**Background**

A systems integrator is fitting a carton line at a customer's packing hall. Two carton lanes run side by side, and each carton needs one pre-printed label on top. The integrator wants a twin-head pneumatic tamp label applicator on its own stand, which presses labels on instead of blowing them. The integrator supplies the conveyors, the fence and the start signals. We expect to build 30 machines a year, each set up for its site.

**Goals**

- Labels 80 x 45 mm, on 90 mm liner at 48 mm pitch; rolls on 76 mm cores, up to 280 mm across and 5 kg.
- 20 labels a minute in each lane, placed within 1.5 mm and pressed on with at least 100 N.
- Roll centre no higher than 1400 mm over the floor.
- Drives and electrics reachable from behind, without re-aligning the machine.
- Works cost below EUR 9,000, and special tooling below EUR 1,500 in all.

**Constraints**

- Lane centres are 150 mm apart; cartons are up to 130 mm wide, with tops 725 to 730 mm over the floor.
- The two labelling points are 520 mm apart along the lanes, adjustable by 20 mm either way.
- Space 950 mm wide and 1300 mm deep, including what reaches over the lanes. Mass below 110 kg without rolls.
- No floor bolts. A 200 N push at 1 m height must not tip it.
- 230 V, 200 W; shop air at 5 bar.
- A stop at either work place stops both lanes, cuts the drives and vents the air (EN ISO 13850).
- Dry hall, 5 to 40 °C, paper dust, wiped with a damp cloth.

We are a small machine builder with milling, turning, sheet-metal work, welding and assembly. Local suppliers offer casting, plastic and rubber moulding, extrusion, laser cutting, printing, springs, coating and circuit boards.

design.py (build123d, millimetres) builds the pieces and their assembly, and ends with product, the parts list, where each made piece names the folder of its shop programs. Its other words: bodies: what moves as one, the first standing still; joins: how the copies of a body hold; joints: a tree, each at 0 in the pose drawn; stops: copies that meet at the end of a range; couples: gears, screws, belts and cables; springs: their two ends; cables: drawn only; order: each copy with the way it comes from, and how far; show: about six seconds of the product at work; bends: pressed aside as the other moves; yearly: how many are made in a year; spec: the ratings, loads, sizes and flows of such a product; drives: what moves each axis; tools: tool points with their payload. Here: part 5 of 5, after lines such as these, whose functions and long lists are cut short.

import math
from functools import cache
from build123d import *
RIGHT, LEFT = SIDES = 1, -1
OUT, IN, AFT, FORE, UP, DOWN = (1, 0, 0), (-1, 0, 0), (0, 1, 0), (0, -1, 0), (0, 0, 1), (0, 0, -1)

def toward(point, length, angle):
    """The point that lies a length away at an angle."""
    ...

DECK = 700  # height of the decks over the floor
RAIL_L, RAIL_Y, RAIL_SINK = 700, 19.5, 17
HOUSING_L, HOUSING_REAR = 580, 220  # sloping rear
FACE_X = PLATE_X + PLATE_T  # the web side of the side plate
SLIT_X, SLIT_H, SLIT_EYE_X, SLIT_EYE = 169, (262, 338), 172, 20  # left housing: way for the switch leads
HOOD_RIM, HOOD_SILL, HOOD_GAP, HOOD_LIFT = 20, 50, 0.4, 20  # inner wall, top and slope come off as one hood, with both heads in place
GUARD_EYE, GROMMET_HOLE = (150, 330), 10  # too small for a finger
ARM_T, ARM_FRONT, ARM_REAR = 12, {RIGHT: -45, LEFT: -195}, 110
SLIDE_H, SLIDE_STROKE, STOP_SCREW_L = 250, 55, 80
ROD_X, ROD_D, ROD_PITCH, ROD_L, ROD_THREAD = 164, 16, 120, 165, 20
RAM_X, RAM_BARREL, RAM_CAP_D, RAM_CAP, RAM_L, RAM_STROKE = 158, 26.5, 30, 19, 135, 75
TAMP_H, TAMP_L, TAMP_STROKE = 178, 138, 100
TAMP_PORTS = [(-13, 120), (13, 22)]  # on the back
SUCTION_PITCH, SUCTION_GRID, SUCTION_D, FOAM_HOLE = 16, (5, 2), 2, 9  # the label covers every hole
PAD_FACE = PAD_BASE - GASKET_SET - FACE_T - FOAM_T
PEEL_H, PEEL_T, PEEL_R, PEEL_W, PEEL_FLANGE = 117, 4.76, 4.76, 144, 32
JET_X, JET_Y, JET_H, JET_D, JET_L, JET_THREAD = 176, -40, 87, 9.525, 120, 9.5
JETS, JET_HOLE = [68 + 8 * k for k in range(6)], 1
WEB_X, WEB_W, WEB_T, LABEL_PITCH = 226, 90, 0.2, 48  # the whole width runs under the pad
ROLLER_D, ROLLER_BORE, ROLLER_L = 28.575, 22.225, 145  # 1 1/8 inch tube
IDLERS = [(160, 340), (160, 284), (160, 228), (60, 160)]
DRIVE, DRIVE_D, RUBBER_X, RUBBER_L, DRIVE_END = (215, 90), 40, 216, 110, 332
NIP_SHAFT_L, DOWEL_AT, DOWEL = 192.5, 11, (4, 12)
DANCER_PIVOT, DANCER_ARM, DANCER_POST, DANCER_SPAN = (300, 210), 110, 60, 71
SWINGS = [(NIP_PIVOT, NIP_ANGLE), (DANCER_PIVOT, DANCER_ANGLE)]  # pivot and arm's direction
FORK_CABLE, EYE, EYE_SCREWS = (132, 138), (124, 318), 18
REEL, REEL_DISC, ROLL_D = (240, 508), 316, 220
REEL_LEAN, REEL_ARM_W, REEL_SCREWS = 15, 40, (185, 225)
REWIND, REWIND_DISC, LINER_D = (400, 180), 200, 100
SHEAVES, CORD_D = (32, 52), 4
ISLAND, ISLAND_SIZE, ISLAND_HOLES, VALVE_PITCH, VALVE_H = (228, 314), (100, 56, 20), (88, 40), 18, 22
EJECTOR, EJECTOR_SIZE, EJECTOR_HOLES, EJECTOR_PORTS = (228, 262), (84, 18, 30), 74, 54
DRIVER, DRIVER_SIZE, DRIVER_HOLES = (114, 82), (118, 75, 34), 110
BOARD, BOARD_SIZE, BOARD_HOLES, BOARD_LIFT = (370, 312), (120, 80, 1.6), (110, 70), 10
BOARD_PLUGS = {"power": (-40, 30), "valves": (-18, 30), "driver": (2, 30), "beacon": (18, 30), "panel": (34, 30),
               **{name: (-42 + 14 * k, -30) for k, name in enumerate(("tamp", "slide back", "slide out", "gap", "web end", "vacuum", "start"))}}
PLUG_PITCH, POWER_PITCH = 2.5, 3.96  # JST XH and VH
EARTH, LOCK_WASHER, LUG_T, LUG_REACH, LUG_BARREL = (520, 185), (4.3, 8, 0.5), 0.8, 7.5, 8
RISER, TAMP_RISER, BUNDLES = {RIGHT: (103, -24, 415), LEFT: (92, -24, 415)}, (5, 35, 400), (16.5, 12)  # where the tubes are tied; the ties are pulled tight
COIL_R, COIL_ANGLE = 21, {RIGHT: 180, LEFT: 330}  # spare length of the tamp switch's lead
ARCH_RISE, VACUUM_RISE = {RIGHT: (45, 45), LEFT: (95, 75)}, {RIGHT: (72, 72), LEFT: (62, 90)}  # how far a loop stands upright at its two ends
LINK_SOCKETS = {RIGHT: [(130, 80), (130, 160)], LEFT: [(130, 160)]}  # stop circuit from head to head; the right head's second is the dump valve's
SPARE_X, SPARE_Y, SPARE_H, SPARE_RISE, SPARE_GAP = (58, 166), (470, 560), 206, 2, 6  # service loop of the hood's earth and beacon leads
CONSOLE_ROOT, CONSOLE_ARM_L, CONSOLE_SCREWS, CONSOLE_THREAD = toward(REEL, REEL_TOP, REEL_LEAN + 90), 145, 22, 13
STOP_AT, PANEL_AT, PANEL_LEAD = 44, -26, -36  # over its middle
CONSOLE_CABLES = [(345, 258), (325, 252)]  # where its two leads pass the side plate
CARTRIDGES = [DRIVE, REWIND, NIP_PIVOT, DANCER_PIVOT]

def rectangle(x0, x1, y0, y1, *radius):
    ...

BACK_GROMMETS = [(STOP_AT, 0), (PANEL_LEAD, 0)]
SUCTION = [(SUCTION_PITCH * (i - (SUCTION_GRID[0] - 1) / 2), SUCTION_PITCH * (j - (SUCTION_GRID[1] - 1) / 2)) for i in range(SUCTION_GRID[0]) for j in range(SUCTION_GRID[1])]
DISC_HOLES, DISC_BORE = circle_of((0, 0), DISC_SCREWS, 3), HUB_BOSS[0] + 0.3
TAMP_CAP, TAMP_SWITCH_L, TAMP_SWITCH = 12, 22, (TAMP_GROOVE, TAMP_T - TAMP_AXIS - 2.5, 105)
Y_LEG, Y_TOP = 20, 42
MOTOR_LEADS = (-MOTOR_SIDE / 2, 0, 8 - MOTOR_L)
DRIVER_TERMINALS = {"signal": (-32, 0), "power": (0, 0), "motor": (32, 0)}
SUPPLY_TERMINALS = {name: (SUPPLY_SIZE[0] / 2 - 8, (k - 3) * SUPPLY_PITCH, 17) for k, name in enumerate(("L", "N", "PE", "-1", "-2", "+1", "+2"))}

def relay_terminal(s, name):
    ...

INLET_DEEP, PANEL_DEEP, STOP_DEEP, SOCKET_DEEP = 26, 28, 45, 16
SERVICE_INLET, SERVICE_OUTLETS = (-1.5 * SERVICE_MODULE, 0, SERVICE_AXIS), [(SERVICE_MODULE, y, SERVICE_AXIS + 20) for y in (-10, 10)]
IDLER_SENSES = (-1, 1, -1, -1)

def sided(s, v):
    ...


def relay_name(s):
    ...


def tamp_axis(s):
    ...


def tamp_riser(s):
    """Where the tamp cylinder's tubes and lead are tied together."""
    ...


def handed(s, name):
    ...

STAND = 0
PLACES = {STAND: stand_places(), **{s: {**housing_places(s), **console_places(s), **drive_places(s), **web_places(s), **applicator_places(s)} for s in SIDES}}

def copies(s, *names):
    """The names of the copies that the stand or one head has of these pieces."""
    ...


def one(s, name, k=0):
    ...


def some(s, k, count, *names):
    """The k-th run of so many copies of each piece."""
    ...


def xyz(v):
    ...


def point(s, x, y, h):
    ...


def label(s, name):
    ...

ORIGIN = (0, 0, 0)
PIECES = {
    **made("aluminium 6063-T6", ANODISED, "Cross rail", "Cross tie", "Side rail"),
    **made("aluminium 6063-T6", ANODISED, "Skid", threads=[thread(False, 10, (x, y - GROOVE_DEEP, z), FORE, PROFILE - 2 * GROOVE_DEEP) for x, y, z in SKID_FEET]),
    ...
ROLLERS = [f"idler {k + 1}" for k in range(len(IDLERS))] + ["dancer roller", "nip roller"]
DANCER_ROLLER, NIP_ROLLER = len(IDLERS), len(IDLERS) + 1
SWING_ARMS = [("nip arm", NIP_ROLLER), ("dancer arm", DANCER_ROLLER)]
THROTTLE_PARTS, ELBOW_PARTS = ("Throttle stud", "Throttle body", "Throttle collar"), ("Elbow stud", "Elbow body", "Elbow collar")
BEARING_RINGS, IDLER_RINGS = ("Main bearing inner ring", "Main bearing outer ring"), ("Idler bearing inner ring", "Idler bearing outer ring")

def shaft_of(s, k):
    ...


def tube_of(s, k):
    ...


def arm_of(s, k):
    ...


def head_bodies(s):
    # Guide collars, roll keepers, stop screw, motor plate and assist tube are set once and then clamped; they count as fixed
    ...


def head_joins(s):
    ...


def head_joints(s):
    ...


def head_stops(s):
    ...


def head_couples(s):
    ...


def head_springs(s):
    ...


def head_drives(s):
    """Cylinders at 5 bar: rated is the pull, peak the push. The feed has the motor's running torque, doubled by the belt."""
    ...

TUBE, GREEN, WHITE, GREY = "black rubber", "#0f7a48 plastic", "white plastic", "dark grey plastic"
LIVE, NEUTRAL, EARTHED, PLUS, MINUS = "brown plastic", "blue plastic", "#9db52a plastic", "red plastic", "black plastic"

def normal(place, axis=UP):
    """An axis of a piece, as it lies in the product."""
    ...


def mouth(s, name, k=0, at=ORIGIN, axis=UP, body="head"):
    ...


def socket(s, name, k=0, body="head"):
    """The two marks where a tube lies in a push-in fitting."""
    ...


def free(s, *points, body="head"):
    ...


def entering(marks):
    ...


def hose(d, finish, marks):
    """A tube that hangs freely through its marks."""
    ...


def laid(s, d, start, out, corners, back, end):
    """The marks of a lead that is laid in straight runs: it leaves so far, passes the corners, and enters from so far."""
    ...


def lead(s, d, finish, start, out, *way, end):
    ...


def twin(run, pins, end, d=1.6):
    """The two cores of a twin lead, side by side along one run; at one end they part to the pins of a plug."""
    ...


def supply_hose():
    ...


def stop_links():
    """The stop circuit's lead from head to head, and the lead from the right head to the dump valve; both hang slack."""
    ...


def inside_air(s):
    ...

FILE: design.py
def arch(s, dx, dy, body="tamp unit", fall=None, rises=ARCH_RISE):
    """The free loop from the tie over the housing to the tie over the tamp unit, for a tube that lies so far off the bundle's middle."""
    start, end, off = Vector(point(s, *RISER[s])), Vector(point(s, *tamp_riser(s))), sided(s, (dx, dy - 2.4, 0))
    across = Vector(end.X - start.X, end.Y - start.Y).normalized()
    fall = fall or end + off - across * (2 * off.dot(across))
    return ([(label(s, "head"), start + sided(s, (dx, dy, h)), Vector(UP)) for h in (0, rises[s][0])]
            + [(label(s, body), Vector(fall.X, fall.Y, z), Vector(DOWN)) for z in (start.Z + rises[s][1], fall.Z)])


def coil(s, start):
    """One turn of spare lead under the tie."""
    body, at, _ = start
    out, drift = Vector(toward((0, 0), 1, COIL_ANGLE[s])), Vector(toward((0, 0), 2.5, COIL_ANGLE[s] + 90 * s))
    turns = [toward((0, 0), 1, 90 * k) for k in range(1, 5)]
    return [(body, at + out * COIL_R * (1 - c) - Vector(0, 0, COIL_R * n + 22) - drift * (k + 1), out * n - Vector(0, 0, c)) for k, (c, n) in enumerate(turns)]

def outside_air(s):
    elbow = lambda k: socket(s, "Panel elbow", k)
    inlet, outlet, jet = socket(s, "Elbow", 0), socket(s, "Elbow", 1), socket(s, "Jet elbow")
    drop = lambda along, across: [mouth(s, "Cable tie", 1, (along, across, 0))]
    throttle = lambda k: entering(socket(s, "Throttle", k, "head" if k < 2 else "tamp unit"))
    behind = [(label(s, "tamp unit"), Vector(*tamp_axis(s), DECK + TAMP_H) + Vector(TAMP_PORTS[1][0] - 2, 33, 135), None)]
    stem, rear = socket(s, "Y stem", body="pad"), socket(s, "Large elbow", 1)
    service = [mouth(STAND, "Air service unit", 0, SERVICE_OUTLETS[s == LEFT])]
    if s == RIGHT:
        feed_ = free(s, (-225, 695, -55), (-60, 690, -55), (55, 630, -10))
        runs = [elbow(2) + drop(3.5, 0) + free(s, (55, -16, 125), (80, -20, 88), (112, -27, 90)) + entering(inlet),
                elbow(3) + free(s, (70, -18, 255)) + drop(-3.5, 0) + free(s, (62, -8, 140), (82, -7, 100), (112, -7, 99), (132, -9, 135)) + throttle(0),
                outlet + free(s, (68, -42, 98), (100, -44, 98), (128, -30, 92), (150, -22, 76), (161, -42, 59)) + entering(jet)]
    else:
        feed_ = free(s, (220, 680, -20), (110, 645, 0))
        runs = [elbow(3) + drop(-1.7, -3) + free(s, (125, -10, 155), (116, -12, 102), (90, -18, 86), (62, -28, 96)) + entering(inlet),
                elbow(4) + drop(3.5, 0) + free(s, (137, -55, 172), (139, -100, 155), (134, -148, 175)) + throttle(0),
                elbow(2) + drop(-1.7, 3) + free(s, (134, -7, 168), (147, -27, 143), (143, -50, 170)) + throttle(1),
                outlet + free(s, (131, -65, 62), (146, -130, 42), (158, -185, 55)) + entering(jet)]
    upper, lower = (0, 1) if s == RIGHT else (1, 0)
    runs += [elbow(upper) + arch(s, 3.4 * s, 1.5) + throttle(2), elbow(lower) + arch(s, -3.4 * s, 1.5) + behind + throttle(3)]
    return [*[hose(6, TUBE, marks) for marks in runs], hose(8, GREEN, service + feed_ + entering(rear)),
            hose(8, GREEN, socket(s, "Large elbow") + free(s, (RISER[s][0], RISER[s][1] - 9, 345)) + arch(s, 0, -4.5, "pad", stem[1][1], VACUUM_RISE)[:-1] + entering(stem))]


def console_way(k):
    """A console lead's corners: along the console's arm, down behind the reel arm and through the side plate."""
    x, hole = FACE_X - ARM_T / 2, CONSOLE_CABLES[k]
    behind = lambda h: (REEL[0] + (REEL[1] - h) * math.tan(math.radians(REEL_LEAN)) + (29, 24)[k], h)
    top = CONSOLE_ROOT[1] + BACK_GROMMETS[k][0]
    return [(x, *behind(top)), (x, *behind(530)), (FACE_X + 4, *behind(490)), (FACE_X + 4, *behind(295)), (FACE_X + 20, *behind(280)), (FACE_X + 20, *hole)]


def service_loop(inset=0):
    """The corners of two turns of spare lead: tied at the earth screw and at the hood's stud, they lie behind the belts and pay out as the hood is drawn off."""
    corners = rectangle(SPARE_X[1] - inset, SPARE_X[0] + inset, SPARE_Y[1] - inset, SPARE_Y[0] + inset)
    return [(x, y, SPARE_H + k * SPARE_RISE) for k, (x, y) in enumerate(corners * 2)]


def wiring(s):
    plug = lambda name, dx=0: mouth(s, "Control board", 0, (BOARD_PLUGS[name][0] + dx, BOARD_PLUGS[name][1], BOARD_SIZE[2]))
    pins = lambda name: [plug(name, dx)[1] for dx in (-PLUG_PITCH, 0)]
    supply = lambda name, dx=0: mouth(s, "Power supply", 0, Vector(SUPPLY_TERMINALS[name]) + (dx, 0, 0))
    driver = lambda name, dx=0: mouth(s, "Stepper driver", 0, (DRIVER_TERMINALS[name][0] + dx, 0, DRIVER_SIZE[2]))
    inlet = lambda dx, dy: mouth(s, "Mains inlet", 0, (dx, dy, -INLET_DEEP), DOWN)
    relay = lambda name: mouth(s, relay_name(s), 0, relay_terminal(s, name))
    over_relay = lambda name, x: abs(relay(name)[1].X) - x
    link = lambda k: mouth(s, "Link socket", k, (0, 0, -SOCKET_DEEP), DOWN)
    earth = lambda k, name="Earth lug": mouth(s, name, k, (LUG_REACH, 0, LUG_T + 1))
    switch = lambda k: mouth(s, "Slide switch", k, (RAM_BARREL / 2 + 3.5, 0, -11), DOWN)
    mark = lambda x, y, h, way: (label(s, "head"), Vector(point(s, x, y, h)), sided(s, way))
    fork = mouth(s, "Gap sensor", 0, (5, 0, 0), DOWN)
    gate = mark(GUARD_EYE[0], 0, GUARD_EYE[1], AFT) if s == RIGHT else mark(SLIT_EYE_X - 3, 0, SLIT_H[1] + 3, AFT)
    spare = [(154, -7, 333), (164, -9, 343), (166, -12, 355), (158, -15, 354), (156, -16, 336), (151, -14, 320), (142, -13, 323)]
    way_out = free(s, *spare, (133, -15, 345), (112, -13, 385)) if s == RIGHT else free(s, (150, -15, 347), (108, -11, 368))
    reed = [mouth(s, "Tamp switch", 0, (0, 0, z), body="tamp unit") for z in (TAMP_SWITCH_L, TAMP_L - TAMP_SWITCH[2] + 2)]
    loop = arch(s, 0, 6.3)
    over_board = lambda name, x: [(x, plug(name)[1].Y, 320), (x, 302, 320), (x, 270, 350)]
    beacon_way = [(152, plug("beacon")[1].Y, 245), (SPARE_X[1], SPARE_Y[0], SPARE_H), *service_loop(), (SPARE_X[1], 528, 238), (98, 528, 238), (98, 432, 338)]
    slide_ways = ([(12, (152, 70, 300), (125, 150, 350)), (14, (150, 135, 285), (120, 160, 350))] if s == RIGHT
                  else [(20, (172, -80, 285), (172, -22, 285), (172, -22, 337), (172, 60, 337), (124, 150, 350)),
                        (14, (171, -14, 270), (171, -14, 333), (171, 45, 333), (120, 150, 328), (120, 215, 350))])
    return [lead(s, 2.5, LIVE, inlet(-7, 14), 24, 48, end=supply("L")), lead(s, 2.5, NEUTRAL, inlet(7, 14), 13, 33, end=supply("N")),
            lead(s, 2.5, EARTHED, inlet(0, -10), 12, 45, end=earth(0)), lead(s, 2.5, EARTHED, supply("PE"), 14, 30, end=earth(1)),
            lead(s, 2.5, EARTHED, earth(2), 20, 26, end=earth(0, "Bonding lug")), lead(s, 2.5, EARTHED, earth(3), 32, *service_loop(SPARE_GAP)[1:], 22, end=earth(1, "Bonding lug")),
            lead(s, 2.5, PLUS, supply("+1"), 52, (106, 470, 100), (72, relay("plus")[1].Y, 95), over_relay("plus", 68), end=relay("plus")),
            lead(s, 2.5, PLUS, relay("driver"), over_relay("driver", 66), 75, end=driver("power", 4)),
            lead(s, 2.5, MINUS, supply("-1"), 86, (72, 420, 126), (72, 120, 126), 69, end=driver("power", -4)),
            lead(s, 2.5, PLUS, supply("+2"), 40, (118, 450, 222), (118, plug("power", -POWER_PITCH)[1].Y, 244), 45, end=plug("power", -POWER_PITCH)),
            lead(s, 2.5, MINUS, supply("-2"), 34, (124, plug("power")[1].Y, 242), 39, end=plug("power")),
            lead(s, 2.5, PLUS, relay("valves"), over_relay("valves", 62), (62, 378, 150), (100, 392, 245), 55, end=plug("power", POWER_PITCH)),
            lead(s, 4, GREY, mouth(s, "Stop button", 0, (0, 0, -STOP_DEEP), DOWN), 40, *console_way(0), (95, *CONSOLE_CABLES[0]), (62, 362, 160), over_relay("stop", 62), end=relay("stop")),
            lead(s, 5, GREY, link(0), 15, *[(108, 524, 168)] * (s == LEFT), (108, 520, 62), (100, 490, 50), (58, 455, 50), over_relay("link", 58), end=relay("link")),
            *[lead(s, 4, GREY, link(1), 12, (110, 545, 110), (96, 480, 78), (62, 465, 70), over_relay("dump", 62), end=relay("dump")) for _ in LINK_SOCKETS[s][1:]],
            *[lead(s, 2.5, MINUS, supply("-2", -4), 62, (96, 470, 108), (68, 440, 88), over_relay("minus", 68), end=relay("minus")) for _ in LINK_SOCKETS[s][1:]],
            lead(s, 5, GREY, mouth(s, "Motor", 0, MOTOR_LEADS, IN), 24, (150, 180, 135), (118, 172, 120), 24, end=driver("motor")),
            lead(s, 4, GREY, plug("driver"), 83, (80, 270, 140), (80, 100, 140), 61, end=driver("signal")),
            lead(s, 5, GREY, plug("valves"), 30, (133, 318, 314), 14, end=mouth(s, "Valve manifold", 0, (ISLAND_SIZE[0] / 2, 0, 8), OUT)),
            lead(s, 4, GREY, plug("beacon"), 16, *beacon_way, 22, end=mouth(s, "Beacon base", 0, ORIGIN, DOWN)),
            lead(s, 4, GREY, mouth(s, "Operator panel", 0, (0, PANEL_LEAD - PANEL_AT, -PANEL_DEEP), DOWN), 60, *console_way(1), (145, *CONSOLE_CABLES[1]), *[(145, 375, 246)] * (s == RIGHT), 18, end=plug("panel")),
            lead(s, 4, GREY, plug("start"), 53, (110, 430, 290), (86, 460, 180), (118, 470, 120), 40, end=mouth(s, "Start socket", 0, (0, 0, -SOCKET_DEEP), DOWN)),
            lead(s, 3, GREY, plug("vacuum"), 20, (143, 300, 240), (120, 255, 238), 28, end=mouth(s, "Ejector", 0, (0, 0, EJECTOR_SIZE[2]))),
            lead(s, 3, GREY, plug("web end"), 35, *over_board("web end", 128), (128, 150, 352), 47, end=mouth(s, "Web end sensor", 0, ORIGIN, DOWN)),
            lead(s, 4, GREY, plug("gap"), 95, (68, 340, 230), (68, 150, 150), (125, *FORK_CABLE), (208, *FORK_CABLE), (222, 126, 165), 30, end=fork),
            *[core for k, name in enumerate(("slide out", "slide back"))
              for core in twin(lead(s, 3, WHITE, switch(k), *slide_ways[k], *over_board(name, 124 - 4 * k)[::-1], 39 + 4 * k, end=plug(name)), pins(name), -1)],
            *twin(hose(3, WHITE, laid(s, 3, plug("tamp"), 48, [*over_board("tamp", 115), (115, 150, 350)], 40, gate) + way_out + loop + coil(s, loop[-1]) + entering(reed)), pins("tamp"), 0)]


# The order of assembly

def put(parts, way=None, travel=0):
    return {"put": parts, **({"from": xyz(way), "travel": travel} if way else {})}


def screwed(s, name, *which, travel=100, axis=UP):
    """Copies that come in along an axis of their own; those that come the same way share a step."""
    ways = {}
    for k in which or range(len(PLACES[s][name])):
        ways.setdefault(tuple(xyz(normal(PLACES[s][name][k], axis))), []).append(one(s, name, k))
    return [put(parts, way, travel) for way, parts in ways.items()]


def fitting(s, k, *names, travel=60):
    """The parts of one bought fitting."""
    return put(some(s, k, 1, *names), normal(PLACES[s][names[0]][k]), travel)


def group(name, *steps):
    return {"group": name, "steps": list(steps)}


def end_frame(s):
    """Two posts with the side rail and corner plates between them, on their skid."""
    i, out = SIDES.index(s), sided(s, OUT)
    mine = lambda count, *names: some(STAND, i, count, *names)
    (front, rear), nuts = mine(2, "Post"), mine(6, "Corner nut")
    return group(label(s, "end frame"), put([front]), put(mine(1, "Side rail"), AFT, 60),
                 put([nuts[2]], AFT, HOUSING_L), put([nuts[5]], AFT, 100), put([rear], AFT, 60),
                 put([nuts[1], nuts[4]], UP, 100), put([nuts[0], nuts[3]], UP, 100), put(mine(2, "Corner plate"), out, 40), put(mine(6, "Corner screw"), out, 40),
                 put(mine(1, "Skid"), DOWN, 30), put(mine(2, "Skid screw"), DOWN, 80), put(mine(2, "Foot nut"), DOWN, 30), put(mine(2, "Levelling foot"), DOWN, 70))


def stand_order():
    return [end_frame(RIGHT), end_frame(LEFT), put(["@right end frame"]), put(copies(STAND, "Cross tie"), IN, 60), put(some(STAND, 0, 2, "Tie screw"), OUT, 80),
            put(["@left end frame"], IN, 80), put(some(STAND, 1, 2, "Tie screw"), IN, 80), put(copies(STAND, "Cross rail"), UP, 60), put(copies(STAND, "Rail screw"), UP, 80),
            *[put(copies(s, "Head nut"), sided(s, OUT), RAIL_L / 2) for s in SIDES], *[put([nut], IN, RAIL_L / 2) for nut in copies(STAND, "Service nut")],
            put(copies(STAND, "Air service unit"), AFT, 60), put(copies(STAND, "Service screw"), AFT, 70)]


def roller_group(s, k):
    out = sided(s, OUT)
    bearing = lambda end: put(some(s, 2 * k + end, 1, *IDLER_RINGS), out, NIP_SHAFT_L + 10)
    return group(label(s, ROLLERS[k]), put([shaft_of(s, k)]), bearing(0), put([tube_of(s, k)], out, NIP_SHAFT_L + 10), bearing(1), put([one(s, "Idler circlip", k)], out, 70))


def swing_group(s, k):
    (name, roller), out = SWING_ARMS[k], sided(s, OUT)
    nip = lambda *names: [step for name in names if roller == NIP_ROLLER for step in screwed(s, name, travel=30)]
    return group(label(s, name), put([arm_of(s, k)]), put([one(s, "Pivot shaft", k)], -out, 30), put([one(s, "Spring post", k)], out, 30), *nip("Nip dowel"),
                 put([f"@{label(s, ROLLERS[roller])}"], out, 30), *screwed(s, "Idler washer", roller), *screwed(s, "Idler screw", roller), *nip("Nip lever", "Lever screw", "Ball knob"))


def drive_roller_group(s):
    return group(label(s, "drive roller"), put(copies(s, "Drive shaft")), put(copies(s, "Drive sleeve"), sided(s, OUT), 130))  # moulded on


def brake_group(s):
    return group(label(s, "brake"), put(copies(s, "Guide strip")), put(copies(s, "Brake felt"), DOWN, 20))


def console_groups(s):
    box = group(label(s, "console box"), put(copies(s, "Console")), fitting(s, 0, "Stop button", "Stop button head"), *screwed(s, "Stop button nut"), fitting(s, 0, "Operator panel"))
    return [box, group(label(s, "console"), put(copies(s, "Console arm")), put(copies(s, "Console back"), FORE, 20), *screwed(s, "Console back screw"), *screwed(s, "Console grommet", travel=30),
                       put([f"@{label(s, 'console box')}"], FORE, 40), *screwed(s, "Console screw", travel=30))]


def motor_group(s):
    out = sided(s, OUT)
    return group(label(s, "motor"), put(copies(s, "Motor plate")), put(copies(s, "Motor", "Motor shaft"), out, 40), *screwed(s, "Motor screw", travel=70),
                 put(copies(s, "Motor pulley"), -out, 30), *screwed(s, "Pulley screw", 0, travel=50))


def tamp_group(s):
    return group(label(s, "tamp unit"), put(copies(s, "Tamp cylinder", "Tamp rods")), put(copies(s, "Tamp switch"), UP, 50), put(copies(s, "Pad body"), DOWN, 30), put(copies(s, "Pad sealing ring"), DOWN, 30), *screwed(s, "Pad screw", travel=50),
                 put(copies(s, "Pad gasket"), DOWN, 20), put(copies(s, "Face plate"), DOWN, 20), *screwed(s, "Face screw", travel=40), put(copies(s, "Pad foam"), DOWN, 20),
                 *[fitting(s, k, *parts) for parts in (THROTTLE_PARTS, ELBOW_PARTS) for k in (2, 3)], put(copies(s, handed(s, "pad tubes")), UP, 200), put(copies(s, "Vacuum Y", "Y collar", "Y stem collar"), UP, 40))


def arm_group(s):
    out = sided(s, OUT)
    bush = lambda k: put(some(s, k, 1, "Ball bush") + some(s, k, 2, "Bush seal"), FORE, ROD_L)
    return group(label(s, "arm"), put(copies(s, handed(s, "arm"))), put(copies(s, "Cylinder block"), -out, 30), put(copies(s, "Block washer"), out, 20), *screwed(s, "Block screw", travel=40),
                 put(copies(s, "Slide rod"), FORE, 30), *screwed(s, "Rod screw", travel=160), put(copies(s, "Slide cylinder", "Slide piston"), AFT, 240),
                 put(copies(s, "Slide switch"), UP, 30), *[fitting(s, k, *THROTTLE_PARTS) for k in (0, 1)],
                 put(copies(s, "Carriage"), FORE, ROD_L), bush(0), bush(1), *screwed(s, "Bush screw", travel=30),
                 put(copies(s, "End bar"), FORE, 20), *screwed(s, "End bar screw", travel=40), put(copies(s, "Stop nut"), FORE, 20), *screwed(s, "Stop screw"),
                 put(copies(s, handed(s, "peel plate")), out, 30), *screwed(s, "Peel screw", travel=PEEL_W + 20),
                 put([f"@{label(s, 'brake')}"], out, PEEL_W), *[put(copies(s, name), UP, 40) for name in ("Brake sleeve", "Brake spring", "Strip washer", "Strip screw")],
                 put(copies(s, "Tube strap"), DOWN, 20), *screwed(s, "Strap screw", travel=30), put(copies(s, "Tube holder"), FORE, 60), *screwed(s, "Holder screw", travel=30),
                 put(copies(s, "Assist tube"), out, JET_L), *screwed(s, "Tube set screw", travel=20), *screwed(s, "Tube plug", travel=20), fitting(s, 0, "Jet elbow stud", "Jet elbow body", "Jet elbow collar"),
                 put(copies(s, "Slotted plate"), out, 30), put(copies(s, "Height washer"), -out, 20), *screwed(s, "Height screw", travel=70),
                 put([f"@{label(s, 'tamp unit')}"], out, 200), put(copies(s, "Trim washer"), FORE, 20), *screwed(s, "Trim screw", travel=40))


def bonding(s, k):
    return [step for name in ("Bonding screw", "Bonding washer", "Bonding lug", "Bonding nut") for step in screwed(s, name, k, travel=50)]


def cover_group(s):
    nuts = lambda *names: [step for name in names for step in screwed(s, name, travel=50)]
    window = [put(copies(s, "Window guard"), AFT, 20), put(copies(s, "Guard grommet"), FORE, 20)] if s == RIGHT else [put(copies(s, "Cover grommet"), sided(s, OUT), 30)]
    return group(label(s, "cover"), put(copies(s, handed(s, "cover"))), put(some(s, 0, 2, "Hood tongue"), sided(s, OUT), 150), *window, *bonding(s, 0),
                 *[fitting(s, k, name, f"{name} collar") for name in ("Panel elbow", "Large elbow") for k in range(len(PLACES[s][name]))], *nuts("Panel elbow nut", "Large elbow nut"),
                 put(copies(s, "Regulator", "Regulator bracket", "Regulator knob", "Gauge case", "Gauge bezel", "Gauge dial", "Gauge pointer"), FORE, 60),
                 *screwed(s, "Regulator washer", travel=90), *screwed(s, "Regulator screw", travel=90), *nuts("Regulator nut"), *[fitting(s, k, *ELBOW_PARTS) for k in (0, 1)],
                 *nuts("Mains inlet", "Start socket", "Link socket", "Socket nut"))


def hood_group(s):
    return group(label(s, "hood"), put(copies(s, handed(s, "hood"))), put(some(s, 1, 2, "Hood tongue"), sided(s, OUT), 150), *bonding(s, 1),
                 fitting(s, 0, "Hood handle"), *screwed(s, "Handle screw", travel=40), fitting(s, 0, "Beacon base", "Beacon lens"), *screwed(s, "Beacon screw", travel=40))


def head_group(s):
    out = sided(s, OUT)
    from_out, from_in = (lambda *names, travel=200, way=way: put(copies(s, *names), way, travel) for way in (out, -out))
    screws = lambda *names, travel=200: [step for name in names for step in screwed(s, name, travel=travel)]
    bars = [from_in("Bar sleeve" if s == RIGHT else "Cross bar", travel=ROLLER_L), *screws("Bar washer", "Bar screw")]
    cover = [put([f"@{label(s, 'cover')}"], -out, 200), *screws("Cover screw", travel=30)]
    return group(label(s, "head"), put(copies(s, "Side plate")), from_out("Spring anchor", "Stop pin"), from_in("Bearing housing"), *screws("Housing screw"),
                 *[put(some(s, k, 1, *BEARING_RINGS), -out if k % 2 else out, 40) for k in range(2 * len(CARTRIDGES))],
                 put([f"@{label(s, 'drive roller')}"], out, 200), from_out("Rewind shaft"), from_in("Small sheave", "Large sheave"), *screws("Sheave screw", travel=30),
                 {"put": copies(s, "Round belt"), "in_place": "threaded"},  # stretched over its sheaves
                 from_in("Drive pulley"), *screwed(s, "Pulley screw", 1, travel=30),
                 *[put([f"@{label(s, name)}"], out, 30) for name in ROLLERS[:len(IDLERS)]],
                 *[step for name in ("Idler washer", "Idler screw") for step in screwed(s, name, *range(len(IDLERS)), travel=60)],
                 from_in("Motor post"), put([f"@{label(s, 'motor')}"], -out, 100), {"put": copies(s, "Timing belt"), "in_place": "threaded"},  # slipped over the rims
                 from_in("Motor plate washer"), *screws("Motor plate screw"),
                 from_in("Valve manifold", "Cylinder valve", "Blow valve"), from_in("Ejector", "Stepper driver", "Power supply", "Board post", "Earth washer", "DIN rail"), from_in("Control board"),
                 *[put([lug], -out, 30) for lug in copies(s, "Earth lug")],
                 *screws("Manifold screw", "Ejector screw", "Driver screw", "Supply screw", "Board screw", "Earth screw", "DIN rail screw"), from_in(relay_name(s)),
                 *[put([collar], out, 200) for collar in copies(s, "Guide collar")], *screws("Collar screw", travel=15), from_out("Reel arm"), *screws("Reel arm screw"),
                 *[put([f"@{label(s, name)}"], out, 200) for name, _ in SWING_ARMS], from_in("Pivot circlip", travel=10), from_out("Nip spring", "Dancer spring"),
                 from_out("Sensor post", "Web end sensor", "Cable bush"), from_out("Gap sensor"), *screws("Sensor post screw", "Gap sensor screw", "Web end screw", travel=60),
                 put([f"@{label(s, 'console')}"], -out, 100), *screws("Console arm screw"),
                 from_out("Unwind spindle"), *screws("Spindle screw"), from_out("Felt washer"),
                 *[put([f"@{label(s, name)}"], out, 200) for name in ("unwind reel", "rewind reel")],
                 *[from_out(name) for name in ("Spring seat", "Clutch spring", "Clutch washer", "Clutch nut")],
                 put([f"@{label(s, 'arm')}"], FORE, 300), from_out("Arm clamp"), *screws("Arm clamp screw"),
                 *(bars + cover if s == RIGHT else cover + bars),
                 put(copies(s, "Deck"), DOWN, 30), *screws("Deck screw", "Floor screw", travel=40))


def reel_group(s, k, name):
    out = sided(s, OUT)
    return group(label(s, f"{name} reel"), put([one(s, "Reel hub", k)]), put(copies(s, f"{name.title()} disc"), -out, 30), put(some(s, k, len(DISC_HOLES), "Disc screw"), -out, 30),
                 *[step for part in ("Core leaf", "Leaf screw") for step in screwed(s, part, 2 * k, 2 * k + 1, travel=30)])


def head_order(s):
    """A head is set down on the rails without its clamps; these are then drawn against the rails and screwed to the decks."""
    way_in = [[0, 0, 200]] if s == RIGHT else [[-50, 0, 0], [0, 0, 700]]
    return [motor_group(s), drive_roller_group(s), *[roller_group(s, k) for k in range(len(ROLLERS))], *[swing_group(s, k) for k in range(len(SWINGS))],
            *[reel_group(s, k, name) for k, name in enumerate(("unwind", "rewind"))], *console_groups(s),
            brake_group(s), tamp_group(s), arm_group(s), cover_group(s), head_group(s), {"put": [f"@{label(s, 'head')}"], "path": way_in},
            put(copies(s, "Rail clamp"), DOWN, 60), *[step for name in ("Head washer", "Head screw", "Rail clamp washer", "Rail clamp screw") for step in screwed(s, name, travel=70)],
            put(copies(s, "Label roll", "Liner roll"), sided(s, OUT), 200), put(copies(s, "Roll keeper"), sided(s, OUT), 60), *screwed(s, "Thumb screw", travel=30),
            {"put": copies(s, handed(s, "web")), "in_place": "threaded"}, {"put": copies(s, "Riser tie", "Cable tie"), "in_place": "tied"}]


def hood_order(s):
    """Once tubes and leads are laid and its own two leads are joined, the hood comes in from the rear and is lowered on its sill; both its screws go in from above."""
    return [hood_group(s), {"put": [f"@{label(s, 'hood')}"], "path": [[0, 0, HOOD_LIFT], xyz(sided(s, IN) * 10), [0, HOUSING_L, 0]]},
            *screwed(s, "Hood screw", travel=30), *screwed(s, "Link plug", travel=30)]


def both(**moves):
    return {label(s, name.replace("_", " ")): value for s in SIDES for name, value in moves.items()}


def turn(labels, d):
    """The degrees that so many labels turn a wheel."""
    return round(math.degrees(labels * LABEL_PITCH / (d / 2)))


def idler_turns(labels, which):
    return {ROLLERS[k]: IDLER_SENSES[k] * turn(labels, ROLLER_D) for k in which}


def feed(n):
    """The n-th label is drawn out of the dancer's loop."""
    return both(feed=turn(n, DRIVE_D), dancer_arm=turn(0.5, 2 * DANCER_ARM), dancer_roller=-turn(n - 0.5, ROLLER_D),
                rewind_clutch=round(turn(n, LINER_D) - turn(n, DRIVE_D) * SHEAVES[0] / SHEAVES[1]), **idler_turns(n, (2, 3)))


def refill(n):
    """The dancer swings back, and pulls as much off the roll."""
    return both(dancer_arm=0, unwind=turn(n, ROLL_D), dancer_roller=-turn(n, ROLLER_D), **idler_turns(n, (0, 1)))


def cycle(n):
    """Feed a label, slide out, press it on the carton, rise, slide back."""
    steps = [(feed(n), 0.6), ({**both(slide=SLIDE_STROKE), **refill(n)}, 0.6), (both(tamp=TAMP_STROKE), 0.7), (both(tamp=0), 0.6), (both(slide=0), 0.5)]
    return [{"move": move, "seconds": seconds} for move, seconds in steps]


def head_flows(s):
    """Assist air from its elbow to a jet, and suction from the foam to the Y."""
    inside = lambda name, at: xyz(mouth(s, name, 0, at)[1])
    return [{"of": "air", "bar": 2, "in": inside("Assist tube", (0, 0, JET_THREAD)), "out": inside("Assist tube", (JET_D / 2 - 0.5, 0, JETS[0])), "bore": JET_HOLE},
            {"of": "air", "bar": 0.6, "in": inside("Pad foam", (*SUCTION[0], 1)), "out": inside("Vacuum Y", (0, 0, Y_TOP - 10)), "bore": SUCTION_D}]


def per_head(parts):
    return [entry for s in SIDES for entry in parts(s)]


product = {
    "name": "Twin-head pneumatic tamp label applicator",
    "yearly": 30,
    "pieces": PIECES,
    "bodies": {"stand": copies(STAND, *PLACES[STAND]), **head_bodies(RIGHT), **head_bodies(LEFT)},
    "joins": per_head(head_joins),
    "joints": per_head(head_joints),
    "stops": per_head(head_stops),
    "couples": per_head(head_couples),
    "bends": [[one(s, handed(s, "web")), part(s, k)] for s in SIDES for _, k in SWING_ARMS for part in (tube_of, shaft_of)],  # the web follows the swinging rollers
    "springs": per_head(head_springs),
    "drives": per_head(head_drives),
    "tools": [{"on": one(s, "Pad foam"), "at": xyz((*tamp_axis(s), DECK + PAD_FACE)), "payload_kg": 0.005} for s in SIDES],
    # Each head has its own supply. Mains, 230 V 1 A: fused, switched inlet to the power supply; inlet, supply, cover and hood are earthed to a screw in the side plate.
    # 24 V 4.5 A from the supply: straight to the board (0.3 A) and, in the right head, to the safety relay (0.1 A).
    # One stop circuit for the machine: both channels of the relay run through the stop buttons of both consoles (four-core leads; six cores from head to head).
    # Its first two contacts switch each head's 24 V to its stepper driver (2.8 A a phase, four-core lead to the motor) and to its valve coils; the third feeds the dump valve (85 mA).
    # A stop cuts all three: the air is vented, and the 5/3 valves centre and vent both ends of each cylinder. Nothing is driven; a pad sinks by its 7 N of weight.
    # The boards stay on, sense the stop and flash the beacons. Releasing the button starts nothing: a key on the panel first lifts the pad, then draws the slide back.
    # The exhaust throttles have no air to hold back on that first stroke; a restrictor in each cylinder valve's supply duct sets its speed
    # 9 V 0.5 A from the board's converter to the controller, and 5 V 0.1 A from the controller's regulator: operator panel and the driver's step, direction and enable inputs.
    # Board outputs, 24 V: two coils each of the slide and tamp valves, the assist and vacuum valves (65 mA each, seven-core lead) and the beacon (85 mA).
    # Board inputs, each on its own plug: tamp switch, two slide switches, gap sensor, web-end sensor, vacuum switch and start socket.
    # Air, 5 bar: service unit and dump valve to each valve island; valves to both cylinders, to the regulator and assist tube, and to the ejector, whose green tube holds the label on the pad.
    # A lead of several cores is mostly drawn as one strand; plugs and the ties inside the housing are left out
    "cables": [supply_hose()] + stop_links() + per_head(inside_air) + per_head(outside_air) + per_head(wiring),
    "order": stand_order() + per_head(head_order) + per_head(hood_order),
    "show": cycle(1) + cycle(2),
    "spec": {
        "grams": 80000,
        "volts": 230, "watts": 200, "flows": per_head(head_flows),
        "work": [{"drive": label(s, name), "by": "fluid", "out": label(s, name), "travel": travel, "newtons": newtons, "rated": rated}
                 for s in SIDES for name, travel, newtons, rated in (("slide", SLIDE_STROKE, 40, 245), ("tamp", TAMP_STROKE, 100, 157))],
    },
}
